**Product:** battery-powered, walk-behind vacuum lifting robot for setting window and roof glass on rough ground

**Who needs it and why**
- We are a glazing service company that builds its own field equipment. Our crews set heavy panes where no crane can stand.
- Crews repair the machines in our own yard, so wearing parts must be exchangeable with hand tools. Daily greasing gets forgotten.

**Lifting**
- Payload 600 kg close in, at least 250 kg at full forward reach
- Full reach: cup faces at least 1,100 mm ahead of the front wheels
- Centre of an upright 600 kg pane raised to at least 2.6 m; overhead glass to at least 3.1 m
- Pane can face ahead or 90° to either side, and turn to any angle in its own plane
- Sideways correction of at least 40 mm each way without driving

**Moving**
- 4 km/h empty; short 10 % ramps with 600 kg
- Passes a 1,050 mm gate. Parts may come off for this.
- No more than 900 kg ready for work. Anything lifted off for transport: 25 kg a piece at most.
- Rain, mud and grass

**Power**
- 24 V, like the rest of our fleet; 8 hours on one charge; charging from 230 V

**Safety**
- Vacuum grip to EN 13155: twice the load in every attitude
- One failure in the vacuum system must not drop the pane
- An emergency stop halts every powered movement and keeps the pane held
- The machine warns and stops before it tips forward or sideways

**Making**
- 60 machines a year
- Our trade is steel fabrication. We have no moulds or press tools, and fitters work with hand tools and a hoist.

The designer's answer:

**What the loads ask**

A 600 kg pane weighs 5.9 kN. I allow it up to 0.8 m ahead of the front axle, which gives 4.7 kN m of tipping moment. At full reach the pane is 1.46 m ahead, where 276 kg gives 3.95 kN m. These two cases size the chassis. The boom's worst cases have 600 kg on a fully extended telescope at 41° and 51°.

**Staying upright without legs under the wall**

1. **Counterweighted boom.** Legs reaching under the pane would have to stand 1.1 m inside the wall or plinth. I put the boom pivot 1,270 mm behind the front axle instead. A pivot over the axle would shift some 90 kg of boom and drives forward and lose about 1.1 kN m.
2. **Ballast in hand-sized plates.** Twelve 20 mm S235 plates weigh about 22 kg each. Their moment is 264 kg × 9.81 × 1.28 m = 3.3 kN m. The empty machine has about 4 kN × 1.42 m = 5.7 kN m at the rear wheels, so without ballast it would tip at 276 kg.
3. **The rear wheels are weighed.** The kingpin floats in its bushes. The tail rests on it through a thrust bearing, a shaft and a 20 kN load cell, so the cell reads wheel load, estimated at 7 kN at most. An inclinometer and a head-straight switch complete the guard.
4. **Stabilisers only catch a fall.** Their rollers swing out 205 − 630 sin 10° − 61 = 35 mm above the floor, so the machine can drive with them out.

**Raising 600 kg with 24 V**

5. **Two 12 kN actuators plus two gas springs.** At 51° the struts have a lever of 0.363 m. The pane asks 5.9 kN × 1.775 m = 10.5 kN m; boom and head add about 2.0. The actuators alone give 8.7 kN m. With 15 kN from the gas springs the total is 14.2 kN m. At 41° it is about 16.4 kN m, against a demand of about 14.7. With 10 kN actuators it would be 14.8, and 26 kg more on the head would leave it 0.4 short. Larger actuators alone would need about 18 kN each and, in proportion, 24 A, above the 20 A drivers; these take 16 A.
6. **Telescope, 900 mm stroke.** A 100 × 5 square tube slides in a 120 × 5 one, both S355. At full stroke only 427 mm lies between the rear puck and the mouth roller. At 41° pane, head and boom put about 8.6 kN m on the mouth. The telescope actuator pushes 112 mm above the tube's axis and adds about 1.3. The inner tube sees 9.9 kN m / 54 cm³ = 183 MPa.
7. **A roller under the mouth.** It carries 9.9 / 0.427 + 5.4 = 29 kN. With a plain pad and friction of 0.3, the telescope would need about 21 kN from a 15 kN actuator. With the roller it needs about 12 kN plus side friction. The roller runs on a 2 mm strip of hard stainless steel; acetal guides the other faces.

**Turning the pane**

8. **Tilt through rocker and link.** An actuator straight on a crank loses its lever at the ends of a 180° range. The linkage keeps at least 82 mm: 40 kN × 0.082 m = 3.3 kN m, against 5.9 × 0.49 + 0.3 = 3.2 kN m.
9. **Swivel and rotation by hand.** At full reach, each kilogram of motor on the head costs about a kilogram of glass. Sprung 16 mm pins lock both axes. With a pane gripped 200 mm off centre, the rotation pin takes 5.9 × 200 / 95 = 12.4 kN, and 12.4 kN × 7.5 mm / 396 mm³ = 235 MPa.
10. **Six cups in two circuits.** Inside its lip a cup measures 460 mm. With 334 mm, one circuit alone would hold an upright pane only 1.2 times. At 55 kPa six cups pull 54.8 kN. Each circuit holds three cups across a diagonal and has its own pump, check valve and tank.

**Rough ground and the last 50 mm**

11. **The body slides on its axle.** A slide at the head would add mass at the worst place. Here a carriage runs on two 40 mm bars, moved by a 6 kN actuator. With 13.4 kN on the axle and friction of 0.2, it needs 2.7 kN.
12. **Bought transaxle, 430 mm front tyres.** Peak torque of 610 N m gives 610 / 0.215 = 2.8 kN. A 10 % ramp asks 1.4 kN plus rolling drag. The brake holds 16 × 60 / 0.215 = 4.5 kN.

**Power, leads and hoses**

13. Two 12 V, 100 Ah batteries lie low in the tub. The stop button opens the contactor, which cuts every drive and lets the brakes fall in; pumps and alarm stay live.
14. The boom's leads climb inside the column, and those for the nose cross to the inner boom in an energy chain. The two vacuum hoses hang in a loop that allows half a turn each way. Beyond that, break-away couplings part and shut on the cup side.

**Making 60 a year**

- Plates and covers: laser cut, folded or rolled where needed; the two 40 mm blocks for the strut pins are flame cut. Structural plates are S355, the crank plates S690, deck and hood DC01.
- Booms, column and cup frame: sawn square or rectangular tube. The crossbars and the cups' sleeves are clamped, the rest is welded.
- Bosses: turned with small bores and bored after welding, so that weld distortion doesn't reach the bush seats.
- Joint pins: turned 42CrMo4, hard chromed, in PTFE-lined bushes without grease nipples.
- Finish: paint on the chassis and booms, zinc on the head.
- Bought: actuators, gas springs, transaxle, wheels, cups, pumps, valves, sensors, drivers and controls.

**Assembly and service**

1. Weld the chassis. Bore the head tube while the tail is still separate, because column and steady later block its upper end.
2. Fit pumps, tanks, batteries and controller, then carriage and slide bars.
3. Set the deck with its open control box, plug in the leads, then close lid and hood.
4. Push the rear fork up through its bushes. Fit nut, tiller, thrust bearing and load cell, and set the float.
5. Hang ballast and stabilisers; fit the front wheels.
6. Join the booms, shim the pads, and pin boom and struts.
7. Fit tilt linkage, head and cups. Lay the hoses, then test for leaks, braking and tipping.

To change batteries, take off hood, hold-downs, controller and contactor.

**Check against the brief**

- 600 kg close in: to be tested. By calculation the lift has about 12 % in hand, or 1.7 kN m at 41°. A pane 60 mm thick uses up 0.2 of it, and the 26 kg that the changes below may add to the head 0.26 kN × 2 m = 0.5. Cold takes another 0.4, since gas springs push about 7 % less at 0 °C than at 20 °C. With the pane gripped at its centre the tilt has at least 30 %, since its lever is least where the pane leans 39° or more and asks 0.78 × 3.2 = 2.5 kN m at most. Gripped 200 mm off centre, it asks 5.9 × (0.78 × 0.49 + 0.63 × 0.2) + 0.2 = 3.2 of the 3.3 kN m, so the offset allowed there has to be worked out before release.
- 250 kg at full reach: 276 kg calculated, less about a kilogram for each one that the changes below add to the head, so they may add 26 kg at most; tipping test to follow.
- Reach: met, 1,245 mm.
- Heights: met in reach, 2,981 mm upright and 3,471 mm overhead; with 600 kg facing ahead they depend on the load test above.
- Facing and turning: range met, 90° each way and every angle in plane; holding missed. The locks hold only every 45° and every 22.5°; between these the pane is steadied by hand. Hands can't hold the 5.9 × 0.2 = 1.2 kN m of a pane gripped off centre, so the rotation needs a cranked, self-locking worm gear and the swivel a friction brake, which is enough only while the pane is upright. The hoses must be led back after half a turn.
- Sideways correction: met, 50 mm each way.
- 4 km/h: met at 50 rpm. Ramp: enough at peak torque, not at rated torque; drag in mud to be tested.
- Gate: met, 937 mm over the tyres. The cup frame is 2,033 mm wide, so the crossbars come out with hand tools and the beam is turned upright.
- Mass: met, 828 kg, or 854 with the changes below. Ballast plates: met, 22 kg. Crossbars: met, about 17 kg each with both cups on.
- 24 V and 230 V charging: met. Eight hours allows 12.5 A on average from full to flat, or 10 A with a fifth left to spare the batteries; what a day's work draws has to be worked out and tested.
- Grip: to be tested. Upright at friction 0.5, six cups hold 27.4 kN, or 4.7 times the load. One circuit alone holds 3 × 0.166 m² × 55 kPa × 0.5 = 13.7 kN, or 2.3 times, so one failed circuit doesn't drop the pane. Leaning 27° face down, the pane asks 1.12 times as much, which leaves 2.1, and the middle of a circuit's three cups lies 113 mm beside the pane's. If the standard asks twice the load, 11.8 kN, of each circuit, that isn't shown yet: it has to be worked out cup by cup, and the alarm set above 55 kPa if it falls short. Wet glass to be tested.
- Emergency stop: met by the circuit.
- Tipping guard: forward to be tested; sideways missed as long as a hand can swing out a raised pane.
- Rain and mud: covers, sealed electrics and drained bays are provided; to be tested.
- Service: met, with no daily greasing. Pads, pins and roller come out with hand tools; pressed bushes need a drift, and the glued track strip has to be prised off.

**Trade-offs and open points**

- A swivelled 600 kg pane may rise only to about 25° of lift, and 300 kg to about 45°. At 25° the pane's centre is at most 2.23 m up. Whether 600 kg must reach 2.6 m facing sideways too is still to be asked of the crews; if so, the machine needs a wider stance. The guard can't stop a hand from swinging out a raised pane, so a solenoid bolt must keep the swivel pin in until the board allows it. The board may do so only with the pane upright, and must stop every drive while the pin is out: with the head tilted flat, the pane pulls round the swivel with 5.9 × 0.365 = 2.2 kN m.
- The crank plates' deep throat may see about 230 MPa; to be tested. S355 would yield at 1.5 times that. They are cut from S690, with three times that stress as its yield, and are welded to their own procedure: preheated, with low-hydrogen wire, and proved on a test weld first.
- With the boom right down, the head could reach the hood. From the actuators' positions the control board stops lift, telescope and tilt before that.

The worm gear, the friction brake and the solenoid bolt aren't in the model below. Still to be worked out are the gear's ratio and its seat on the hub, the brake's torque, and the bolt's place on the fork with its lead past the swivel; together they may weigh 26 kg. The model stays unreleased until all three are in, because each keeps a pane or the machine from coming down on someone.

design.py (build123d, millimetres) builds the pieces and their assembly, and ends with product, the parts list, where each made piece names the folder of its shop programs. Its other words: bodies: what moves as one, the first standing still; joins: how the copies of a body hold; joints: a tree, each at 0 in the pose drawn; stops: copies that meet at the end of a range; loops: pins that close a linkage; rolls: how it runs on the floor; springs: their two ends; cables: drawn only; order: each copy with the way it comes from, and how far; show: about six seconds of the product at work; along: threaded on before the wire is fixed; carries: the load of its use; yearly: how many are made in a year; spec: the ratings, loads, sizes and flows of such a product; drives: what moves each axis; tools: tool points with their payload. Part 1 of 6:

FILE: design.py
"""A walk-behind glazing robot with a telescopic boom and six vacuum cups.

x is to the driver's right, y forward, z up; the origin lies on the floor under the front axle.
Of a pair, copy 1 is the right one and copy 2 the left one.
"""

import cmath
import math

from build123d import *


# ---------------------------------------------------------------- axes and pose
WIDTH, WHEELBASE = 937, 1420
PIVOT_Y, PIVOT_Z = -1270, 1140
BOOM_RISE = 160  # the boom's axis above its pivot
BOOM_SHORT, TELESCOPE_STROKE = 1340, 900  # pivot to tilt pin, drawn in
SHIFT_STROKE = 100
LIFT, LIFT_RANGE = 50, (-20, 51)
TILT, TILT_RANGE = -80, (-90, 90)  # against the boom
STEER_RANGE = SWIVEL_RANGE = (-90, 90)
PAYLOAD = 600

# ---------------------------------------------------------------- fits and threads
RUNNING, PRESS, BEARING_FIT, WELD_GAP = 0.08, 0.05, 0.02, 0.2
END_PLAY = 0.4  # on each side of what turns between welded lugs
LEAD_IN = 0.8
PITCH = {3: 0.5, 4: 0.7, 5: 0.8, 6: 1, 8: 1.25, 10: 1.5, 12: 1.75, 16: 2, 20: 2.5, 24: 3, 35: 1.5}
RELIEF = {16: (13, 5), 20: (16.4, 6), 35: (32.7, 4)}  # DIN 76: diameter, width
CLEAR = {3: 3.4, 4: 4.5, 5: 5.5, 6: 6.6, 8: 9, 10: 11, 12: 13.5}
ACROSS_FLATS = {3: 5.5, 5: 8, 6: 10, 8: 13, 10: 16, 12: 18, 16: 24, 20: 30}
# wrapped bushes to ISO 3547, lined with PTFE, which need no grease: bore, outside, length in the seat, flange diameter and thickness
PIVOT_BUSH, JOINT_BUSH, SLIDE_BUSH = (35, 39, 24, 47, 2), (25, 28, 20, 35, 1.5), (40.06, 44, 24, 53, 2)
EYE_BUSH, LINK_BUSH = (20, 23, 20, 30, 1.5), (20, 23, 20)
FLANGE_ROOM = 0.2  # the radius under a flange equals its thickness, and the seat's chamfer is so much larger
PIVOT_D, JOINT_D, EYE_D = PIVOT_BUSH[0], JOINT_BUSH[0], EYE_BUSH[0]
PIN_HEAD, KEEPER_T, KEEPER_THREAD, SLIDE_BAR_D = 5, 4, 16, 40
LUG_T, LUG_GAP = 10, 24  # every clevis
CLEVIS_W, EYE_W = LUG_GAP + 2 * LUG_T, LUG_GAP - 2 * END_PLAY
GROMMET_HOLE, GROMMET_T, PANEL_T = 44, 4, 5

# ---------------------------------------------------------------- wheels and front axle
FRONT_D, FRONT_W, FRONT_BEAD, FRONT_RIM_W = 430, 200, 203, 168  # 17 x 8.00-8
REAR_D, REAR_W, REAR_BEAD, REAR_RIM_W = 340, 122, 152, 100  # 13 x 5.00-6
AXLE_Z, REAR_Z = FRONT_D / 2, REAR_D / 2
FRONT_X, REAR_X = (WIDTH - FRONT_W) / 2, 103
HUB_CIRCLE, HUB_BOLTS, HUB_T, RIM_DISC = 112, 5, 14, (10, 14)  # five M12 on PCD 112
AXLE_TUBE_D, AXLE_END, MOTOR_RISE = 50, 360, 135  # the transaxle
PAD_RISE, PAD_T, PAD_BOLT_Y = 28, 8, 42
BAR_Y, SLIDE_X, SLIDE_T, SLIDE_HALF, SLIDE_TOP = 105, 120, 20, 145, 63  # the side shift
APRON_T, APRON_HALF, APRON_Z, TIE_T = 6, 215, (125, 282), 12
SHIFT_Y, SHIFT_Z, SHIFT_FOOT_X, SHIFT_ROD_X = -105, 345, -172, 118
REAR_HUB_HALF, WHEEL_BEARING = 40, (25, 52, 15)  # 6205
REAR_AXLE_D, REAR_AXLE_HALF, AXLE_WASHER_T = 32, 173, 7

# ---------------------------------------------------------------- chassis
TUB_HALF, TUB_T, TUB_R = 200, 5, 10  # half width, sheet thickness, inner radius of the bends
TUB_Y, TUB_Z = (-900, 142), (110, 320)
INSIDE, FLOOR = TUB_HALF - TUB_T, TUB_Z[0] + TUB_T
TUB_SECTION = [(-TUB_HALF, TUB_Z[1]), (-TUB_HALF, TUB_Z[0]), (TUB_HALF, TUB_Z[0]), (TUB_HALF, TUB_Z[1])]
REAR_WALL_Y, MID_WALL_Y, FRONT_WALL_Y = -890, -525, -160  # front faces of the bulkheads
FRONT_WALL_T, FRONT_WALL_TOP, FRONT_WALL_HOLE, REAR_WALL_HOLE = 10, 450, (140, 408), (0, 335)
BAY_Y = (MID_WALL_Y, FRONT_WALL_Y - FRONT_WALL_T)  # the batteries stand here
DRAIN = (40, 12)  # slots at both ends of the bays for pumps and tanks, and one under the batteries
DRAINS = [(x, y) for x in (-130, 0, 130) for y in (-879, -545)] + [(x, -718) for x in (-130, 130)] + [(0, sum(BAY_Y) / 2)]
SPINE_T, SPINE_TOP, SPINE_HOLE = 10, 280, (-740, 225)  # from the column into the tub
FOOT_Y, FOOT_Z, COMB_T, FOOT_BOTTOM, FOOT_TOP = -590, 265, 40, 205, 292  # the struts' foot pins
COLUMN_W, COLUMN_D, COLUMN_LEAN, COLUMN_Z = 120, 160, 10, (-950, 50)
COLUMN_CABLE_Z, COLUMN_TILLER_Z = (-830, -250), -470
COLUMN_SCREWS = [(-55, -235), (35, -220), (35, -330)]  # on its right side
COLUMN_FRONT_SCREWS = [(x, z) for x in (-20, 20) for z in (-300, -330)]
BOSS_D = 50  # pivot boss and rotation hub
TAIL_H, TAIL_Z, TAIL_END, TAIL_CAP_T = 180, 522, -1590, 10
RING_Z, TAIL_SCREW_Y = 578, -1540
STEADY_Z, STEADY_T, STEADY_HALF, STEADY_TAIL, STEADY_HOLE, STEADY_CHEEK = 780, 20, 50, -45, 24, (8, 55)
CELL_D, CELL_H, CELL_THREAD, CELL_SCREW_R, CELL_SOCKET = 74, 32, 16, 29, 47  # the load cell on the steady
BALLAST_T, BALLAST_PLATES, BALLAST_BAR_D, BALLAST_BAR_L, BALLAST_BAR_Z = 20, 6, 30, 540, 545
BALLAST_GAP = 0.4  # room for paint, between two plates and on the bars
BALLAST_TAPER = (5, 15)  # leads the plates on to the bars
BALLAST_X = COLUMN_W / 2 + BALLAST_GAP
BALLAST_OUTLINE = [(-1600, 400, 8), (-1230, 400, 30), (-1190, 290, 12), (-985, 290, 12), (-1040, 610, 25), (-1600, 610, 20)]
BALLAST_GRIP = (-1340, 575, 120, 26)
BALLAST_END = BALLAST_X + BALLAST_PLATES * (BALLAST_T + BALLAST_GAP) - BALLAST_GAP
COLLAR_D, COLLAR_L, COLLAR_SCREW, DIMPLE = 46, 56, 44, 5  # the lever stands so far from the plates that it turns all round

# ---------------------------------------------------------------- covers
COVER_T, COVER_R, SKIRT_Z, COVER_SCREW_Z = 2, 3, 285, 302
COVER_HALF = TUB_HALF + COVER_T
DECK_Y, DECK_TOP, DECK_SCREWS_Y = (-900, -682), 387, (-865, -715)
DECK_SECTION = [(COVER_HALF, SKIRT_Z), (COVER_HALF, DECK_TOP), (-COVER_HALF, DECK_TOP), (-COVER_HALF, SKIRT_Z)]
HOOD_R, HOOD_SCREWS_Y = 58, (-645, -500, -350, 70)  # the hood lies ahead of the ballast
HOOD_SECTION = [(144, SKIRT_Z), (144, 400), (54, 490), (-280, 490), (-440, 398)]
HOOD_PIT = [(-535, 352, 40), (-605, DECK_TOP, 30), (-680, DECK_TOP), (-680, SKIRT_Z)]
GUARD_R, GUARD_T, GUARD_W, GUARD_ARC = 268, 3, 198, (42, 162)
GUARD_TAIL = [(122, 200), (138, 188), (150, 166), (158, 130), (165, 78)]  # angle about the axle, width there
GUARD_FLANGE_T, GUARD_SCREW_R, GUARD_SCREW_ANGLES = 6, 252, (80, 112, 142)

# ---------------------------------------------------------------- stabilisers
STAB_AT, STAB_TILT, STAB_SWING = (278, -300, 205), 10, 90  # the hinge leans out, so the roller drops as it swings
STAB_W, STAB_H, STAB_WALL, STAB_TAIL, STAB_L, STAB_TIP = 60, 60, 4, 40, 630, 85
STAB_HALF = STAB_H / 2 + JOINT_BUSH[4] + END_PLAY
JOINT_BOSS_D, STAB_BOSS_D = 45, 40
DROP_PIN_R, DROP_PIN_D, PEG_D = 48, 14, 16
PIN_HANDLE, PIN_HANDLE_Z = (8, 60), 15
FRICTION_RING = (36, 2.5)  # an O-ring, squeezed between arm and lug: an unpinned arm stays where it is put
BACKING_T, BACKING_Z, BACKING_SLOT = 15, (128, 290), (-325, 180, 130, 22)  # inside the tub, behind the hinges
ROLLER_D, ROLLER_W, STUB_SPIGOT, STUB_COLLAR = 122, 66, 12, 8

# ---------------------------------------------------------------- steering
HEAD_TUBE_D, HEAD_TUBE_BORE, HEAD_TUBE_L, KING_FLOAT = 60, 42, 190, (2, 1)  # the kingpin floats in its bushes, clear below and above, as set by the steady shaft
HEAD_TUBE_Z = TAIL_Z - HEAD_TUBE_L / 2
CROWN_Z, CROWN_T, KING_FOOT_D = 357, 15, 50
SHIELD_D, SHIELD_T, SHIELD_SCREWS = 390, 10, 34
STOP_R, STOP_D, STOP_Z = 72, 25, (374, 617)  # the steering's stop
LEG_T, LEG_SHIM_T, CHEEK_T, LEG_BOLTS = 25, 1, 15, [(-55, 275), (55, 275), (0, 325)]
KING_NUT_Z = HEAD_TUBE_Z + HEAD_TUBE_L + SLIDE_BUSH[4] + KING_FLOAT[1]  # the nut is tightened on the journal's shoulder
KING_THREAD, KING_THREAD_Z, KING_TOP, KING_STUD_D = 35, (KING_NUT_Z, 640), 702, 32  # the kingpin's upper end
THRUST_BEARING, THRUST_WASHER, KING_SPIGOT = (20, 35, 10), 2.7, 6  # 51104, on the kingpin's top
CAP_TOP, CAP_GAP, CAP_HOLE = 720, 1.5, 12  # the bearing's cap stands so far over the tiller's hub
STEADY_SHAFT_D, STEADY_FOOT, STEADY_THREAD_Z, TOMMY_HOLE = 20, (7, 5), (790, 852), (8, 750)  # its foot, thread and hole
TILLER_Z, TILLER_HUB_L, TILLER_FOOT_Z, TILLER_PIN_Z, TILLER_PIN_D = KING_THREAD_Z[1], 60, (644, 696), 660, 10
TILLER_HUB_D = 52  # the feet stand so far apart, and clear the painted post
POST, POST_WALL, POST_AT, POST_LEAN, POST_L = 50, 3, (-130, 645), 18, 385
POST_BOLTS, POST_SCREWS, POST_CABLE_Z, POST_CABLE_HOLE = (18, 52), [(-11, 175), (11, 175), (0, 130)], 80, 24
POST_SLEEVE_D, RELIEF_Z = 22, (120, 185)  # inside the post
NECK_BEND, NECK_L, NECK_BOLT, FOOT_PLATE_T = 76, 70, 48, 6
HANDLE_D, HANDLE_PATH = 32, [(45, 45), (182, 165), (182, 250), (30, 243)]
HEAD_TOP, HORN_BAR, HORN_Z, BATTERY_GAUGE_Z = 30, (68, 22, 5), 120, 55

# ---------------------------------------------------------------- boom; u runs along it, v square to it
OUTER, INNER, BOOM_WALL = 120, 100, 5
OUTER_U, INNER_U = (-300, 1090), (-1600, -175)  # from the pivot; from the tilt pin
BOOM_TOP = BOOM_RISE + OUTER / 2
DOUBLER_T, DOUBLER_U, BOOM_CHEEK_T = 8, (-110, 410), 10
BOOM_CHEEK = [(0, 0, 62), (190, 165, 190), (370, 125, 20), (370, 190, 10), (320, 230, -30), (235, 295, 38), (150, 230, -30), (-80, 190, 10), (-60, 60, 20)]
BOOM_CHEEK_HOLES = [(235, 295, 36), (105, 30, 50), (180, 40, 42), (245, 58, 32)]
CROSS_U, CROSS_V, CROSS_HALF, CROSS_BOTTOM = 555, 200, 212, 172
LIFT_X, GAS_X, STRUT_PIN_L = 106, 170, 130
COMB_SLOTS, COMB_SET = [(LIFT_X, 26), (GAS_X, 21)], 66  # a set screw lies so far in from its pin's head
PIN_GROOVE = (16, 6)  # diameter, width: a set screw's dog runs in it
MOUTH_L, MOUTH_T, MOUTH_CHEEK_T = 70, 5, 8
MOUTH_HALF = OUTER / 2 + MOUTH_T
MOUTH_SECTION = [(1, -MOUTH_HALF), (MOUTH_HALF, -MOUTH_HALF), (MOUTH_HALF, MOUTH_HALF), (1, MOUTH_HALF)]
MOUTH_U = OUTER_U[1] - MOUTH_L / 2
WEAR_T, SHIM_T, WEAR_PAD, WEAR_SCREW = 4.8, 0.8, (76, 60), 24  # pads are shimmed, and pucks faced, to suit each pair of tubes
PUCK_D, PUCK_SPIGOT, PUCK_U = 80, 24, -1550
LOWER_PUCK, LOWER_PUCK_X = (28, 12), 26  # two small ones pass on either side of the outer tube's seam
TRACK_W, TRACK_T, TRACK_U, TRACK_SCREWS = 78, 2, (-1180, -178), [(-20, -186), (20, -186)]  # the hard strip that the runner rolls on
RUNNER_D, RUNNER_L, RUNNER_U, RUNNER_BASE_T, MOUTH_BLOCK_T = 50, 88, 1117, 15, 20  # the roller under the mouth
RUNNER_GAP = RUNNER_L + 2 * (EYE_BUSH[4] + END_PLAY)
RUNNER_V = BOOM_RISE - INNER / 2 - TRACK_T - RUNNER_D / 2
RUNNER_BOLTS = [(x, u) for x in (-32, 32) for u in (-20, 20)]
TELE_U, TELE_V, TELE_ROD_U = -55, 272, -215
CLAMP_T, CLAMP_SCREW_X, CLAMP_SEAT = 20, 48, 22
HOLDER_U, HOLDER_TOP, HOLDER_SCREW = OUTER_U[0] - BOOM_WALL - 3, 298, (28, 200)
HOLDER_SECTION = [(-85, HOLDER_TOP), (HOLDER_U, HOLDER_TOP), (HOLDER_U, 188)]
PENDANT, PENDANT_U = (72, 250, 42), -203
CHAIN_X, CHAIN_V, CHAIN_START, CHAIN_W, CHAIN_H, CHAIN_WALL, CHAIN_BEND = -105, 195, 715, 50, 25, 2, (-55, 25)
CHAIN_PITCH, CHAIN_STILL, CHAIN_RUN, CHAIN_BOW = 62, 9, 16, 5  # links that never bend, in the straight run, in the half turn
CHAIN_LIDS = (3, 7)  # from a link's pins to its outer and its inner lid
TRAY_T, TRAY_R, TRAY_OUT, TRAY_LEG, TRAY_U, TRAY_SCREWS = 3, 4, -135, 48, (700, 1010), (790, 960)
ANCHOR_U, ANCHOR_SCREWS, ANCHOR_LEG = (-585, -545), (-575, -555), 38
CLIP_T, CLIP_FOOT, CLIP_X, CLIPS_U = 2, 7, -9, (170, 370)  # under the telescope's actuator

# ---------------------------------------------------------------- nose and tilt linkage; from the tilt pin
NOSE_T, NOSE_CAP_T, NOSE_CAP_U = 8, 10, (-240, -115)
NOSE_W = INNER + 2 * NOSE_T
CRANK, CRANK_ANGLE, CRANK_T = 180, -26, 15  # crank, rocker and link lie under the nose
CRANK_NOTCH, CRANK_HOLLOW = (100, -41, 16), (22, -109, 31)  # room for the lower fork plate, and for the rocker's boss at full tilt
ROCKER_AT, ROCKER_L, ROCKER_TIP, ROCKER_T = (-105, -26), 314, (242, -106), 15
LINK_L, LINK_BOW, LINK_W, LINK_T, LINK_BOSS_D = 236, 22, 50, 20, 36
TILT_FOOT, TILT_EYE_W = (-1105, -260), 60  # the tilt drive hangs under the boom
NOSE_PLATE = [(0, 0, 42), (-95, 50, 0), (-240, 50, 0), (-240, -44, 0), (-222, -85, -40), (-1000, -190, 65), (*TILT_FOOT, 35), (-900, -325, -100), (-228, -80, 150), (-22, -92, -40)]
ARM_WEB_U, ARM_WEB_V, ARM_WEB_T = (-770, -380), -137, 5
HOSE_CLIPS = [(-470, -146, 0), (-142, -180, -45)]  # u, v of the screw, and the hoses' heading
LEAD_CLIP = (-140, -60, 90)  # likewise for the swivel switch's lead

# ---------------------------------------------------------------- head; y runs from the tilt pin to the glass
SWIVEL_Y, SWIVEL_RISE, SWIVEL_BLOCK, SWIVEL_H = 125, 20, 60, 100  # swivel, spindle and their locks
SECTOR_R, SECTOR_T, SECTOR_HORN, SECTOR_STOP_R, SECTOR_STOP_D = 93, 12, 110, 102, 12
SECTOR_LOCK_R, SECTOR_HOLE, LOCK_PLATE_T, LOCK_PLATE_GAP = 75, 16.5, 10, 2
# index plungers: thread, pitch, pin, how far the pin stands out, and its lift
SWIVEL_PLUNGER, ROTATION_PLUNGER = (24, 2, 16, 26, 26), (24, 2, 16, 12, 13)
FORK_T, FORK_NOSE_R, FORK_Z = 16, 28, SWIVEL_H / 2 + JOINT_BUSH[4] + END_PLAY
SWITCH_AT, SWITCH_D, SWITCH_PITCH, SWITCH_L, SWITCH_NUT_H = (-58, -50), 12, 1, 45, 6  # in the sector, under a finger of the upper fork plate
DISC_D, BACK_Y, BACK_T, DISC_GAP, DISC_T = 220, 246, FORK_T, 3, 10
DISC_Y = BACK_Y + BACK_T + DISC_GAP
INDEX_R, INDEX_NOTCHES, INDEX_NOTCH_W, INDEX_ANGLE, GUSSET_TOP = 95, 16, 16.5, 225, 70
SOCKET_D, SOCKET_L, SPINDLE_HEAD, SPINDLE_PIN, SPINDLE_PIN_Y = 54, 50, (46, 8), (10, 50), 228
BEAM, BEAM_WALL, BEAM_HALF, BEAM_Y, BEAM_BOLT_X = 60, 4, 810, 325, 785
HUB_Y = (BACK_Y + BACK_T + END_PLAY + PIVOT_BUSH[4], BEAM_Y + BEAM / 2 + 5)
CROSSBAR, CROSSBAR_WALL, CROSSBAR_HALF, CROSSBAR_X, CROSSBAR_AHEAD = 45, 3, 490, 735, 3
CROSSBAR_PLAY, CROSSBAR_STOP_Z = 1.5, 471  # room in the beam for the tube's tolerance and its zinc; a screw keeps each sleeve on
NUT_PLATE_T, NUT_PLATE_H, NUT_PLATE_X = 5, 40, (-20, 55)  # inside the beam, behind a crossbar
SLEEVE_WALL, SLEEVE_PLAY, SLEEVE_L = 4, 1, 80
SETTING = 85  # from hole to hole along beam and crossbars
OUTER_CUP_Z, INNER_CUP_X = 5 * SETTING, 4 * SETTING
STEM_D, STEM_TUBE_D, STEM_Y, STEM_TUBE_L, STEM_GIVE = 20, 32, 295, 100, 8
STEM_SPRING, STEM_SPRING_FREE, STEM_SPRING_COILS = (32, 4, 35), 39, 3  # outside, wire, fitted length
CUP_D, CUP_PLATE_D, CUP_FACE, CUP_PORT_R, CUP_HOLES_R = 476, 398, 490, 62, 52
CUP_Y = STEM_Y + STEM_TUBE_L + STEM_SPRING[2]
CUP_TURNS = (90, 180, 0, 270, 0, 0)
BRANCHES_AT, BRANCH_ARM = [(-55, 300, -175), (300, 345, -120), (-70, 330, -150), (-430, 345, -95)], 24
FEED_COUPLING, FEED_DROP = (20, 50), 90  # diameter and length; its lower end hangs so far under a circuit's first tee
# the feed hoses hang side by side in a loop through these points: y, z and heading; their cable ties are left off
FEED_LOOP, FEED_LOOP_X = [(290, -470, -85), (365, -650, 0), (425, -480, 100)], (-65, -76)

# ---------------------------------------------------------------- bought drives: closed length, stroke, gear case from, to
LIFT_DRIVE, TELE_DRIVE = (875, 640, 100, 160), (BOOM_SHORT + TELE_ROD_U - TELE_U, TELESCOPE_STROKE, 40, 95)
TILT_DRIVE, SHIFT_DRIVE = (782, 465, 45, 105), (SHIFT_ROD_X - SHIFT_FOOT_X - SHIFT_STROKE / 2, SHIFT_STROKE, 28, 50)
# their motors: diameter, offset from the screw, end
LIFT_MOTOR, TELE_MOTOR, TILT_MOTOR, SHIFT_MOTOR = (96, 72, 340), (74, 64, 230), (84, 72, 260), (60, 56, 150)
PROFILE, ROD_D, ROD_NECK, PISTON_L, EYE_R = 46, 30, 45, 30, 19
BARREL_CAP, BARREL_GROOVE = (42, 14), (3, 1.5, 11)  # bore and length; width, depth and distance from the middle
TILT_PROFILE, TILT_ROD_D, TILT_NECK = 56, 35, 67
GAS_D, GAS_ROD_D, GAS_NECK, GAS_EYE_W = 55, 25, 70, 18
STRAP_AT, STRAP_HALF, STRAP_DEPTH, STRAP_SLIT, STRAP_BOLTS_X = 490, 213, 35, 3, (-205, -135.5, 135.5, 205)
STRAP_BOW = (70, 70, 30)  # half width, depth and back of the bow that the tilt drive dips into

# ---------------------------------------------------------------- electrics and vacuum
BATTERY, BATTERY_PLAY, BATTERY_POSTS = (172, 330, 214), 0.4, [(55, -120), (55, 120)]  # plus, minus
BAY_MIDDLE = sum(BAY_Y) / 2
TERMINAL_H, TERMINAL_THREAD, TAG_T, TAG_END, TERMINAL_FUSE_END = 10, 15, 3, (30, 0, 5), (36, 0, 12)
HOLD_DOWNS_Y, HOLD_DOWN_T, HOLD_DOWN_R, HOLD_DOWN_SCREW_Z = (-440, -220), 5, 8, 270
HOLD_DOWN_TOP = FLOOR + BATTERY[2] + HOLD_DOWN_T
HOLD_DOWN_SECTION = [(INSIDE, 252), (INSIDE, HOLD_DOWN_TOP), (-INSIDE, HOLD_DOWN_TOP), (-INSIDE, 252)]
CONTROLLER, CONTROLLER_Z, CONTROLLER_SCREWS = (165, 96, 46), 398, [(x, z) for x in (-76, 76) for z in (-30, 30)]
CHARGER, CHARGER_Z, CHARGER_SCREW = (100, 190, 62), -465, 104
CONTACTOR, CONTACTOR_X, CONTACTOR_SCREW, CONTACTOR_STUD = (58, 62), -140, 35, 15  # beside the controller: diameter, height
PUMP_AT, VALVE_AT, TANKS_Y, UNIT_SCREW = (130, -800), (130, -668), (-810, -685), 28
VACUUM_SENSOR_AT, VACUUM_SENSOR_H = (-8, 20), 50
INCLINOMETER, INCLINOMETER_AT, INCLINOMETER_SCREW = (60, 30, 20), (-110, 290), 22  # on the rear bulkhead
BOX, BOX_Y, BOX_WALL, BOX_LID, BOX_BOSS = (290, 180, 85), -805, 3, 22, 8
VENT_AT, VENT_HOLE = (-48, -BOX[1] / 2, 40), 40  # behind the vacuum alarm's buzzer
BOX_SCREWS = [(x, y) for x in (-134, 134) for y in (-79, 79)]
GLANDS_AT, GLAND_R = [(x, 47) for x in (-115, -65, -15)], (14.5, 11.5, 12.5)
GLAND_CABLES, GLAND_MIDDLES = [(5, 5, 4, 4, 5, 5, 4, 4, 4, 5, 4), (9, 9, 9, 9, 9), (8, 8, 4, 6, 8, 6)], (7, 0, 8)  # signals, actuators, supply
BOARD, BOARD_AT, BOARD_HOLES, STANDOFF_L = (130, 100, 1.6), (-60, -32), [(x, y) for x in (-60, 60) for y in (-45, 45)], 8
BOARD_CORNER, BOARD_HOLE = 2, 3.2
DRIVERS_AT, DRIVER, DRIVER_SCREW = [(22 + 23 * k, -42) for k in range(5)], (21, 42), 33  # width, height
FUSE_BLOCK, FUSE_AT, FUSE_SCREW, FUSE_TOP = (110, 80, 16), (68, 44), 51, 32
FUSE_STUDS = {"charger": (-36, 29), "control": (-12, 29), "minus": (12, 29), "drive": (36, 29)}
FUSE_WAYS, FUSE_ROW, OUTLET_ROW = [11.5 * (k - 3.5) for k in range(8)], 3, -21  # charger, tool socket, board, five drivers
DRIVER_SOCKETS = {"bus": -18, "actuator": 0, "supply": 18}
BOARD_PLUGS = {"pump 2": (-43.5, 38), "pump 1": (-27, 38), "valve 2": (-14.5, 38), "valve 1": (-0.5, 38), "swivel": (12.5, 38), "contactor": (25, 38), "supply": (42.5, 38)}
BOARD_PLUGS.update({"pendant": (-33, -43), "load cell": (-56, 12), "lamp": (-56, -2), "charger": (-56, -16)})
BOARD_PLUGS.update({"vacuum 2": (-36, -4), "vacuum 1": (-25, -4), "slope": (-35, -19), "traction": (17, -29)})
BOARD_PLUGS.update({f"driver {k + 1}": (52, 20 - 13 * k) for k in range(5)})
GAUGES_AT, GAUGE_HOLE = [(-172, -770), (-172, -835)], 14
LAMP_AT = (172, -770)
SKIRT_UNITS_Y, SKIRT_UNIT_Z, SKIRT_UNIT_HOLE = (-805, -735, -865), 352, 24  # isolator, tool socket, pendant socket
SOCKET_FACE, SKIRT_UNIT_DEPTH = 12, 45

X, Y, Z = Vector(1, 0, 0), Vector(0, 1, 0), Vector(0, 0, 1)
SIDES = (1, -1)


# ================================================================ sizes that follow from the others
def polar(radius, angle):
    return radius * math.cos(math.radians(angle)), radius * math.sin(math.radians(angle))


def column_y(z, offset=0):
    """Where the column's axis, or a face so far ahead of it, passes the height z."""
    lean = math.radians(COLUMN_LEAN)
    return PIVOT_Y + (PIVOT_Z - z) * math.tan(lean) + offset / math.cos(lean)


def strut_span(lift):
    """From the foot pin to the crosshead pin, as y + iz."""
    return complex(PIVOT_Y - FOOT_Y, PIVOT_Z - FOOT_Z) + complex(CROSS_U, CROSS_V) * cmath.rect(1, math.radians(lift))


def linkage(tilt):
    """The crank pin, the rocker's link pin and the rocker's tip, as u + iv."""
    crank, pivot = cmath.rect(CRANK, math.radians(tilt + CRANK_ANGLE)), complex(*ROCKER_AT)
    span, bearing = cmath.polar(crank - pivot)
    angle = bearing - math.acos((ROCKER_L**2 + span**2 - LINK_L**2) / (2 * ROCKER_L * span))
    return crank, pivot + cmath.rect(ROCKER_L, angle), pivot + complex(*ROCKER_TIP) * cmath.rect(1, angle)


def heading(span):
    return math.degrees(cmath.phase(span))


BALLAST_BARS_Y = (-1540, column_y(BALLAST_BAR_Z))
TAIL_Y = (TAIL_END + WHEELBASE, column_y(TAIL_Z, -COLUMN_D / 2) + WHEELBASE)
REAR_SEAT_END = REAR_X + REAR_HUB_HALF - 3
CRANK_PIN, LINK_PIN, ROCKER_END = linkage(TILT)
STRUT_L, TILT_SPAN = abs(strut_span(LIFT)), ROCKER_END - complex(*TILT_FOOT)
BOOM_L = BOOM_SHORT + TELESCOPE_STROKE
TRAY_TOP = CHAIN_V - CHAIN_H / 2
TRAY_SECTION = [(-OUTER / 2, TRAY_TOP - TRAY_LEG), (-OUTER / 2, TRAY_TOP), (TRAY_OUT, TRAY_TOP)]
CHAIN_TURNS = [0] * CHAIN_RUN + [-180 * (k + 1) / CHAIN_BOW for k in range(CHAIN_BOW)]
CHAIN_PINS = [complex(CHAIN_START, CHAIN_V) + sum(cmath.rect(CHAIN_PITCH, math.radians(a)) for a in CHAIN_TURNS[:k]) for k in range(len(CHAIN_TURNS))]
BRACKET_HOLES = [(12 * s, CHAIN_PITCH / 2 + 8 * s) for s in SIDES]
ANCHOR_TOP = CHAIN_PINS[-1].imag - CHAIN_H / 2 - BOOM_RISE
ANCHOR_SECTION = [(TRAY_OUT, ANCHOR_TOP - TRAY_T), (-NOSE_W / 2, ANCHOR_TOP - TRAY_T), (-NOSE_W / 2, ANCHOR_TOP + ANCHOR_LEG)]
TRAY_SCREW_V, ANCHOR_SCREW_V = TRAY_TOP - TRAY_LEG + 14, ANCHOR_TOP + ANCHOR_LEG - 12
CUP_SLEEVE, BEAM_SLEEVE = (size + 2 * (SLEEVE_WALL + SLEEVE_PLAY) for size in (CROSSBAR, BEAM))
OUTER_CUP_X, INNER_CUP_Z = CROSSBAR_X + (CUP_SLEEVE + STEM_TUBE_D) / 2, (BEAM_SLEEVE + STEM_TUBE_D) / 2 - SLEEVE_PLAY
CUPS = [(s * OUTER_CUP_X, k * OUTER_CUP_Z) for s in SIDES for k in SIDES] + [(s * INNER_CUP_X, -s * INNER_CUP_Z) for s in SIDES]


def guard_section():
    """The mudguard's outer face: two short flats, and the corner that its arc rounds."""
    half, outside = (GUARD_ARC[1] - GUARD_ARC[0]) / 2, GUARD_R + GUARD_T
    ends = [complex(outside, 8 * s) * cmath.rect(1, math.radians(a)) for s, a in zip((-1, 1), GUARD_ARC)]
    return [(ends[0].real, ends[0].imag), polar(outside / math.cos(math.radians(half)), GUARD_ARC[0] + half), (ends[1].real, ends[1].imag)]


# ================================================================ sketches
def outline(*corners):
    """A face through corners (x, y), or (x, y, radius) where they are rounded."""
    with BuildSketch() as face:
        Polygon(*[corner[:2] for corner in corners], align=None)
        for corner in corners:
            if len(corner) == 3:
                fillet(face.vertices().sort_by_distance((*corner[:2], 0))[0], corner[2])
    return face.sketch


def belt(*wheels):
    """The face inside a belt that runs anticlockwise round circles (x, y, radius); a negative radius is a hollow."""
    runs, edges = [], []
    for (x0, y0, r0), (x1, y1, r1) in zip(wheels, wheels[1:] + wheels[:1]):
        span = complex(x1 - x0, y1 - y0)
        angle = cmath.phase(span) + math.asin((r0 - r1) / abs(span))
        out = Vector(math.sin(angle), -math.cos(angle))
        runs.append((Vector(x0, y0) + out * r0, Vector(x1, y1) + out * r1))
    for (start, end), (following, _) in zip(runs, runs[1:] + runs[:1]):
        edges.append(Edge.make_line(start, end))
        if (following - end).length > 1e-6:
            edges.append(Edge.make_tangent_arc(end, end - start, following))
    return Face(Wire(edges))


def strip(path, thickness, radius):
    """The section of a bent sheet: the metal lies left of the path, and each corner has that inner radius."""
    points = [complex(*point) for point in path]
    ways = [(b - a) / abs(b - a) for a, b in zip(points, points[1:])]
    near, far = [], []
    for point, before, after in zip(points, ways[:1] + ways, ways + ways[-1:]):
        turn = cmath.phase(after / before)
        other = point + 1j * before * cmath.rect(thickness / math.cos(turn / 2), turn / 2)
        radii = [(), ()] if abs(turn) < 1e-9 else [(radius + thickness,), (radius,)][:: 1 if turn > 0 else -1]
        near.append((point.real, point.imag, *radii[0]))
        far.append((other.real, other.imag, *radii[1]))
    return outline(*near, *far[::-1])


def box_section(width, height, wall):
    """Hollow section to EN 10219."""
    with BuildSketch() as section:
        RectangleRounded(width, height, 2 * wall)
        RectangleRounded(width - 2 * wall, height - 2 * wall, wall, mode=Mode.SUBTRACT)
    return section.sketch


# ================================================================ features, added to the part that is being built
def holes(diameter, *points):
    with Locations(*points):
        Circle(diameter / 2, mode=Mode.SUBTRACT)


def window(xs, ys, radius=0):
    with Locations((sum(xs) / 2, sum(ys) / 2)):
        sizes = abs(xs[1] - xs[0]), abs(ys[1] - ys[0])
        RectangleRounded(*sizes, radius, mode=Mode.SUBTRACT) if radius else Rectangle(*sizes, mode=Mode.SUBTRACT)


def block(xs, ys, zs, mode=Mode.ADD):
    sizes = [abs(b - a) for a, b in (xs, ys, zs)]
    add(Solid.make_box(*sizes, Plane((min(xs), min(ys), min(zs)))), mode=mode)


def rod(diameter, start, way, length, mode=Mode.ADD):
    add(Solid.make_cylinder(diameter / 2, length, Plane(start, z_dir=way)), mode=mode)


def bore(diameter, start, way, length):
    rod(diameter, start, way, length, Mode.SUBTRACT)


def cross_bore(diameter, centre, way, length):
    bore(diameter, Vector(centre) - way * (length / 2), way, length)


def tapped(size, start, way, depth):
    """A blind thread, with three pitches of core hole under it."""
    bore(size, start, way, depth)
    bore(tap_drill(size), start, way, depth + 3 * PITCH[size])


def tap_drill(size):
    return math.ceil(round((size - PITCH[size]) * 10, 3)) / 10 if size < 12 else {12: 10.2}.get(size, size - PITCH[size])


def step(diameter, low, high, mode=Mode.ADD):
    """A turned step on the z axis."""
    rod(diameter, (0, 0, low), Z, high - low, mode)


def stud(size, shoulder, tip):
    """An outside thread on the z axis, with its relief and its chamfer."""
    (core, width), way, edge = RELIEF[size], math.copysign(1, tip - shoulder), round(0.7 * PITCH[size], 1)
    start = shoulder + way * width
    lathe((0, shoulder), (core / 2, shoulder), (core / 2, start), (size / 2, start), (size / 2, tip - way * edge), (size / 2 - edge, tip), (0, tip))


def rims(part, *circles):
    """The part's circles (diameter, z) on the z axis."""
    edges = part.edges().filter_by(GeomType.CIRCLE)
    return [e for e in edges for d, z in circles if abs(2 * e.radius - d) < 0.01 and (e.arc_center - Z * z).length < 0.01]


def lead_in(part, *circles, size=LEAD_IN):
    chamfer(rims(part, *circles), size)


def lathe(*corners):
    revolve(Plane.XZ * outline(*corners), Axis.Z)


def run_x(section, low, high, mode=Mode.ADD):
    """Extrudes a section in (y, z) along x."""
    extrude(Plane.YZ.offset(low) * section, high - low, X, mode=mode)


def run_y(section, low, high, mode=Mode.ADD):
    """Extrudes a section in (x, z) along y."""
    extrude(Plane.XZ.offset(-low) * section, high - low, Y, mode=mode)


def mitre(point, outward):
    split(bisect_by=Plane(point, z_dir=outward), keep=Keep.BOTTOM)


# ================================================================ pins and bushes
def make_bush(inside, outside, length, flange_d=0, flange_t=0):
    """The flange's underside is z = 0; the seat lies below."""
    with BuildPart() as bush:
        step(outside + PRESS, -length, 0)
        if flange_d:
            step(flange_d, 0, flange_t)
        step(inside, -length, flange_t, Mode.SUBTRACT)
        lead_in(bush, (outside + PRESS, -length), (inside, -length), size=0.4)
        if flange_d:  # the flange is rolled out of the wall
            fillet(rims(bush, (outside + PRESS, 0)), flange_t)
            fillet(rims(bush, (inside, flange_t)), 2 * flange_t)
        else:
            lead_in(bush, (inside, 0), size=0.4)
    return bush.part


def seat_chamfer(bush):
    return bush[4] + FLANGE_ROOM


def bush_boss(outside, bush, length):
    """Takes a flanged bush in each end."""
    with BuildPart() as tube:
        step(outside, 0, length)
        step(bush[1], 0, length, Mode.SUBTRACT)
        lead_in(tube, (outside, 0), (outside, length), size=0.5)
        lead_in(tube, (bush[1], 0), (bush[1], length), size=seat_chamfer(bush))
    return tube.part


def sleeve(outside, inside, length, edge=0.5):
    with BuildPart() as tube:
        step(outside, 0, length)
        step(inside, 0, length, Mode.SUBTRACT)
        lead_in(tube, *[(d, z) for d in (outside, inside) for z in (0, length)], size=edge)
    return tube.part


def headed_pin(diameter, length, keeper=True):
    """The head's underside is z = 0. A keeper and its M8 screw draw the pin tight in its lugs."""
    with BuildPart() as pin:
        step(diameter + 9, 0, PIN_HEAD)
        step(diameter - RUNNING, -length, 0)
        lead_in(pin, (diameter + 9, PIN_HEAD), (diameter - RUNNING, -length))
        if keeper:
            tapped(8, (0, 0, -length), Z, KEEPER_THREAD)
    return pin.part


PIVOT_GRIP = OUTER + 2 * (DOUBLER_T + BOOM_CHEEK_T)
SWIVEL_GRIP, STAB_GRIP, RUNNER_GRIP = 2 * (FORK_Z + FORK_T), 2 * (STAB_HALF + LUG_T), RUNNER_GAP + 2 * RUNNER_BASE_T
CRANK_GRIP, ROCKER_GRIP = SWIVEL_BLOCK + 2 * CRANK_T, LUG_GAP + 2 * ROCKER_T


def make_pivot_pin():
    return headed_pin(PIVOT_D, PIVOT_GRIP)


def make_nose_pin():
    return headed_pin(JOINT_D, NOSE_W)


def make_swivel_pin():
    return headed_pin(JOINT_D, SWIVEL_GRIP)


def make_stabiliser_pin():
    return headed_pin(JOINT_D, STAB_GRIP)


def make_eye_pin():
    return headed_pin(EYE_D, CLEVIS_W)


def make_crank_pin():
    return headed_pin(EYE_D, CRANK_GRIP)


def make_rocker_pin():
    return headed_pin(EYE_D, ROCKER_GRIP)


def make_runner_pin():
    return headed_pin(EYE_D, RUNNER_GRIP)


def make_strut_pin():
    groove, width = PIN_GROOVE
    with BuildPart() as pin:
        add(headed_pin(EYE_D, STRUT_PIN_L, keeper=False))
        step(EYE_D, -COMB_SET - width / 2, -COMB_SET + width / 2, Mode.SUBTRACT)
        step(groove, -STRUT_PIN_L, 0)
    return pin.part


def keeper(diameter):
    with BuildPart() as disc:
        with BuildSketch():
            Circle(diameter / 2)
            holes(CLEAR[8], (0, 0))
        extrude(amount=KEEPER_T)
    return disc.part


def make_keeper():
    return keeper(32)


def make_large_keeper():
    return keeper(50)


def end_plate(width, height, thickness=BOOM_WALL):
    """Closes a hollow section of that size."""
    with BuildPart() as plate:
        with BuildSketch():
            RectangleRounded(width, height, 2 * BOOM_WALL)
        extrude(amount=thickness)
    return plate.part


def lug(height, foot, hole=EYE_D, radius=EYE_R + 3):
    """Stands on y = 0, from x = foot[0] to foot[1], with its eye so high above the origin."""
    with BuildPart() as plate:
        with BuildSketch():
            add(belt((foot[0], 0, 0), (foot[1], 0, 0), (0, height, radius)))
            holes(hole, (0, height))
        extrude(amount=LUG_T)
    return plate.part


# ================================================================ chassis
FLOOR_SCREWS = [(s * x, y + k * UNIT_SCREW) for x, y in (PUMP_AT, VALVE_AT) for s in SIDES for k in SIDES]
FLOOR_SCREWS += [(k * UNIT_SCREW, y) for y in TANKS_Y for k in SIDES]


def make_tub():
    with BuildPart() as tub:
        run_y(strip(TUB_SECTION, TUB_T, TUB_R), *TUB_Y)
        run_x(belt((0, AXLE_Z, 28), (0, TUB_Z[1] + 30, 28)), -TUB_HALF, TUB_HALF, Mode.SUBTRACT)  # the axle drops in here
        wall_holes = [(SLIDE_BAR_D + 0.4, s * BAR_Y, AXLE_Z) for s in SIDES] + [(EYE_D + 1, FOOT_Y, FOOT_Z)]
        for diameter, y, z in wall_holes + [(5, y, COVER_SCREW_Z) for y in HOOD_SCREWS_Y + DECK_SCREWS_Y]:
            cross_bore(diameter, (0, y, z), X, 2 * TUB_HALF)
        for y in HOLD_DOWNS_Y:  # slots: each strap is set down on its battery
            run_x(belt(*[(y, HOLD_DOWN_SCREW_Z + 3 * s, CLEAR[5] / 2) for s in SIDES]), -TUB_HALF, TUB_HALF, Mode.SUBTRACT)
        for x, y in FLOOR_SCREWS:
            bore(CLEAR[6], (x, y, TUB_Z[0]), Z, TUB_T)
        with BuildSketch(Plane.XY.offset(TUB_Z[0])):
            with Locations(*DRAINS):
                SlotOverall(*DRAIN)
        extrude(amount=TUB_T, mode=Mode.SUBTRACT)
    return tub.part


def bulkhead_outline(top):
    return outline((-INSIDE, FLOOR, TUB_R + 2), (INSIDE, FLOOR, TUB_R + 2), (INSIDE, top, 6), (-INSIDE, top, 6))


INCLINOMETER_SCREWS = [(INCLINOMETER_AT[0] + s * INCLINOMETER_SCREW, INCLINOMETER_AT[1]) for s in SIDES]
CONTACTOR_SCREWS = [(CONTACTOR_X + s * CONTACTOR_SCREW, CONTROLLER_Z) for s in SIDES]


def make_rear_bulkhead():
    with BuildPart() as plate:
        with BuildSketch():
            add(bulkhead_outline(DECK_TOP - COVER_T))
            for s in SIDES:
                window((s * (COLUMN_W / 2 - WELD_GAP), s * (COLUMN_W / 2 + SPINE_T + WELD_GAP)), (0, SPINE_TOP))
            holes(GROMMET_HOLE, REAR_WALL_HOLE)
            holes(4, *INCLINOMETER_SCREWS)
        extrude(amount=PANEL_T)
    return plate.part


def make_middle_bulkhead():
    with BuildPart() as plate:
        extrude(bulkhead_outline(TUB_Z[1]), PANEL_T)
    return plate.part


def make_front_bulkhead():
    with BuildPart() as plate:
        with BuildSketch():
            add(bulkhead_outline(FRONT_WALL_TOP))
            holes(GROMMET_HOLE, FRONT_WALL_HOLE)
            holes(5, *[(x, CONTROLLER_Z + z) for x, z in CONTROLLER_SCREWS], *CONTACTOR_SCREWS)
        extrude(amount=FRONT_WALL_T)
    return plate.part


def make_spine():
    """Carries the column's foot forward to the foot block."""
    front = MID_WALL_Y - PANEL_T
    with BuildPart() as plate:
        with BuildSketch():
            add(outline((-1010, FLOOR, 30), (front, FLOOR), (front, SPINE_TOP), (-1165, SPINE_TOP, 10), (-1155, 215, 30)))
            window((FOOT_Y - COMB_T / 2 - WELD_GAP, FOOT_Y + COMB_T / 2 + WELD_GAP), (FOOT_BOTTOM, SPINE_TOP + 1))
            holes(GROMMET_HOLE, SPINE_HOLE)
        extrude(amount=SPINE_T)
    return plate.part


def comb_bores(half, height, pin_head):
    """A blind pin bore from each end of a comb, and the thread of its set screw."""
    for s in SIDES:
        bore(EYE_D, (s * half, height, COMB_T / 2), X * -s, STRUT_PIN_L - pin_head + half + 3)
        bore(8, (s * (pin_head - COMB_SET), height, COMB_T), -Z, COMB_T / 2)


def make_foot_block():
    with BuildPart() as comb:
        with BuildSketch():
            add(outline((-INSIDE, FOOT_BOTTOM), (INSIDE, FOOT_BOTTOM), (INSIDE, FOOT_TOP), (-INSIDE, FOOT_TOP)))
            for s in SIDES:
                for x, width in COMB_SLOTS:
                    window((s * x - width / 2, s * x + width / 2), (FOOT_Z - 24, FOOT_TOP + 10), 4)
        extrude(amount=COMB_T)
        comb_bores(INSIDE, FOOT_Z, TUB_HALF)
    return comb.part


def make_column():
    """The boom's pivot is the origin."""
    with BuildPart() as tube:
        extrude(Plane.XY.offset(COLUMN_Z[0]) * box_section(COLUMN_W, COLUMN_D, PANEL_T), COLUMN_Z[1] - COLUMN_Z[0])
        cross_bore(BOSS_D, (0, 0, 0), X, COLUMN_W)
        cross_bore(BALLAST_BAR_D, (0, 0, (BALLAST_BAR_Z - PIVOT_Z) / math.cos(math.radians(COLUMN_LEAN))), X, COLUMN_W)
        for z in COLUMN_CABLE_Z:
            bore(GROMMET_HOLE, (0, 0, z), Y, COLUMN_D)
        bore(GROMMET_HOLE, (0, 0, COLUMN_TILLER_Z), -X, COLUMN_W)
        for s in SIDES:
            bore(5, (0, 0, CHARGER_Z + s * CHARGER_SCREW), Y, COLUMN_D)
        for y, z in COLUMN_SCREWS:
            bore(5, (0, y, z), X, COLUMN_W)
        for x, z in COLUMN_FRONT_SCREWS:
            bore(5, (x, 0, z), Y, COLUMN_D)
    return tube.part


def make_column_cap():
    return end_plate(COLUMN_W, COLUMN_D)


PIVOT_BOSS_L = OUTER + 2 * (DOUBLER_T - PIVOT_BUSH[4] - END_PLAY)


def make_pivot_boss():
    """Stands out of the column far enough for a fillet weld on each side."""
    return bush_boss(BOSS_D - 0.1, PIVOT_BUSH, PIVOT_BOSS_L)

def make_tail_beam():
    """The kingpin's axis is z."""
    with BuildPart() as tube:
        run_y(box_section(COLUMN_W, TAIL_H, PANEL_T), TAIL_Y[0], TAIL_Y[1] + TAIL_H)
        mitre((0, TAIL_Y[1], 0), (0, *polar(1, COLUMN_LEAN)))
        cross_bore(HEAD_TUBE_D, (0, 0, 0), Z, TAIL_H)
        cross_bore(BALLAST_BAR_D, (0, BALLAST_BARS_Y[0] + WHEELBASE, BALLAST_BAR_Z - TAIL_Z), X, COLUMN_W)
        cross_bore(STOP_D, (0, STOP_R, 0), Z, TAIL_H)
        bore(8, (0, TAIL_SCREW_Y + WHEELBASE, 0), Z, TAIL_H)
    return tube.part


def make_tail_cap():
    return end_plate(COLUMN_W, TAIL_H, TAIL_CAP_T)


def make_head_tube():
    """It is packed with grease, which keeps the kingpin's bare journal from rusting."""
    seat, depth = SLIDE_BUSH[1], SLIDE_BUSH[2] + 2
    with BuildPart() as tube:
        step(HEAD_TUBE_D - 0.1, 0, HEAD_TUBE_L)
        step(HEAD_TUBE_BORE, 0, HEAD_TUBE_L, Mode.SUBTRACT)
        for low in (0, HEAD_TUBE_L - depth):
            step(seat, low, low + depth, Mode.SUBTRACT)
        lead_in(tube, (HEAD_TUBE_D - 0.1, 0), (HEAD_TUBE_D - 0.1, HEAD_TUBE_L), size=0.5)
        lead_in(tube, (seat, 0), (seat, HEAD_TUBE_L), size=seat_chamfer(SLIDE_BUSH))
    return tube.part


def make_ballast_bar():
    """Each collar's lever bears in a dimple, so that the stack can't slip."""
    r, half, (drop, run) = BALLAST_BAR_D / 2, BALLAST_BAR_L / 2, BALLAST_TAPER
    with BuildPart() as bar:
        lathe((0, -half), (r - drop, -half), (r, run - half), (r, half - run), (r - drop, half), (0, half))
        for s in SIDES:
            bore(CLEAR[8], (0, -r, s * (BALLAST_END + COLLAR_SCREW)), Y, DIMPLE)
    return bar.part


def make_steering_stop():
    with BuildPart() as bar:
        step(STOP_D, *STOP_Z)
    return bar.part


def make_stop_peg():
    with BuildPart() as peg:
        step(PEG_D, 0, 2 * STAB_HALF)
    return peg.part


CELL_SCREWS = [polar(CELL_SCREW_R, angle) for angle in range(45, 360, 90)]


def behind_column(rise):
    """From the kingpin to the column's rear face, so far above the steady."""
    return column_y(STEADY_Z + STEADY_T + rise, -COLUMN_D / 2) + WHEELBASE


def make_steady():
    """Carries the load cell, by which the tail rests on the kingpin; the kingpin's axis is z."""
    with BuildPart() as plate:
        with BuildSketch():
            add(outline((STEADY_HALF, behind_column(0)), (-STEADY_HALF, behind_column(0)), (-STEADY_HALF, STEADY_TAIL, 5), (STEADY_HALF, STEADY_TAIL, 5)))
            holes(STEADY_HOLE, (0, 0))
            holes(6, *CELL_SCREWS)
        extrude(amount=STEADY_T)
    return plate.part


def make_steady_cheek():
    thickness, height = STEADY_CHEEK
    with BuildPart() as plate:
        extrude(outline((STEADY_TAIL + 5, 0), (behind_column(0), 0), (behind_column(height), height), (70, height, 30), (STEADY_TAIL + 5, 8)), thickness)
    return plate.part


def make_ballast_plate():
    with BuildPart() as plate:
        with BuildSketch():
            add(outline(*BALLAST_OUTLINE))
            holes(BALLAST_BAR_D + 2 * BALLAST_GAP, (BALLAST_BARS_Y[0], BALLAST_BAR_Z))
            with Locations((BALLAST_BARS_Y[1], BALLAST_BAR_Z)):
                SlotCenterToCenter(4, BALLAST_BAR_D + 2 * BALLAST_GAP, mode=Mode.SUBTRACT)
            with Locations(BALLAST_GRIP[:2]):
                SlotOverall(*BALLAST_GRIP[2:], mode=Mode.SUBTRACT)
        extrude(amount=BALLAST_T)
    return plate.part


def make_ballast_collar():
    with BuildPart() as collar:
        add(sleeve(COLLAR_D, BALLAST_BAR_D + 0.2, COLLAR_L, 1))
        bore(8, (0, 0, COLLAR_SCREW), -Y, COLLAR_D)
    return collar.part


def make_battery_frame():
    """A rubber lining on the floor of the bay; it gives to the batteries' tolerance."""
    half_x, half_y = BATTERY[1] / 2, BATTERY[0] + BATTERY_PLAY / 2
    with BuildPart() as lining:
        with BuildSketch():
            RectangleRounded(2 * (INSIDE - BACKING_T) - 1, BAY_Y[1] - BAY_Y[0] - 1, 8)
            window((-half_x, half_x), (-half_y, half_y), 5)
        extrude(amount=6)
    return lining.part


def make_hinge_backing():
    """Carries a stabiliser's moment to the bulkheads; it is plug welded through its slot."""
    with BuildPart() as plate:
        with BuildSketch():
            add(outline(*[(BAY_Y[s], BACKING_Z[k]) for s, k in ((0, 0), (1, 0), (1, 1), (0, 1))]))
            for y in HOLD_DOWNS_Y:
                window((y - 30, y + 30), (244, TUB_Z[1]), 8)
            with Locations(BACKING_SLOT[:2]):
                SlotOverall(*BACKING_SLOT[2:], mode=Mode.SUBTRACT)
        extrude(amount=BACKING_T)
    return plate.part


def make_hold_down():
    with BuildPart() as strap:
        run_y(strip(HOLD_DOWN_SECTION, HOLD_DOWN_T, HOLD_DOWN_R), -20, 20)
        cross_bore(5, (0, 0, HOLD_DOWN_SCREW_Z), X, 2 * INSIDE)
    return strap.part


# ================================================================ covers
def make_deck():
    with BuildPart() as deck:
        run_y(strip(DECK_SECTION, COVER_T, COVER_R), *DECK_Y)
        for y in DECK_SCREWS_Y:
            cross_bore(CLEAR[5], (0, y, COVER_SCREW_Z), X, 2 * COVER_HALF)
        for y in SKIRT_UNITS_Y:
            bore(SKIRT_UNIT_HOLE, (TUB_HALF, y, SKIRT_UNIT_Z), X, COVER_T)
        for diameter, points in ((CLEAR[6], BOX_SCREWS), (GROMMET_HOLE, GLANDS_AT)):
            for x, y in points:
                bore(diameter, (x, BOX_Y + y, DECK_TOP), -Z, COVER_T)
        for x, y in GAUGES_AT:
            bore(GAUGE_HOLE, (x, y, DECK_TOP), -Z, COVER_T)
        bore(SKIRT_UNIT_HOLE, (*LAMP_AT, DECK_TOP), -Z, COVER_T)
    return deck.part


def make_hood_top():
    with BuildPart() as sheet:
        run_x(strip(HOOD_SECTION, COVER_T, HOOD_R), -TUB_HALF, TUB_HALF)
    return sheet.part


GUARD_SCREWS = [polar(GUARD_SCREW_R, angle) for angle in GUARD_SCREW_ANGLES]


def make_hood_side():
    crown = [(*corner, HOOD_R + COVER_T) for corner in HOOD_SECTION[1:-1]]
    with BuildPart() as sheet:
        with BuildSketch():
            add(outline(HOOD_SECTION[0], *crown, HOOD_SECTION[-1], *HOOD_PIT))
            holes(CLEAR[5], *[(y, COVER_SCREW_Z) for y in HOOD_SCREWS_Y])
            holes(CLEAR[6], *[(y, AXLE_Z + z) for y, z in GUARD_SCREWS])
        extrude(amount=COVER_T)
    return sheet.part


def make_right_mudguard():
    """Rolled about the axle, x; its tail narrows toward the body."""
    with BuildPart() as guard:
        run_x(strip(guard_section(), GUARD_T, GUARD_R), 0, GUARD_W)
        band = GUARD_R - 10, GUARD_R + 10
        cuts = [Rot(angle, 0, 0) * outline((x, band[0]), (GUARD_W + 10, band[0]), (GUARD_W + 10, band[1]), (x, band[1])) for angle, x in GUARD_TAIL]
        loft(cuts, mode=Mode.SUBTRACT)
    return guard.part


def make_left_mudguard():
    with BuildPart() as guard:
        add(mirror(make_right_mudguard(), Plane.YZ, mode=Mode.PRIVATE))
    return guard.part
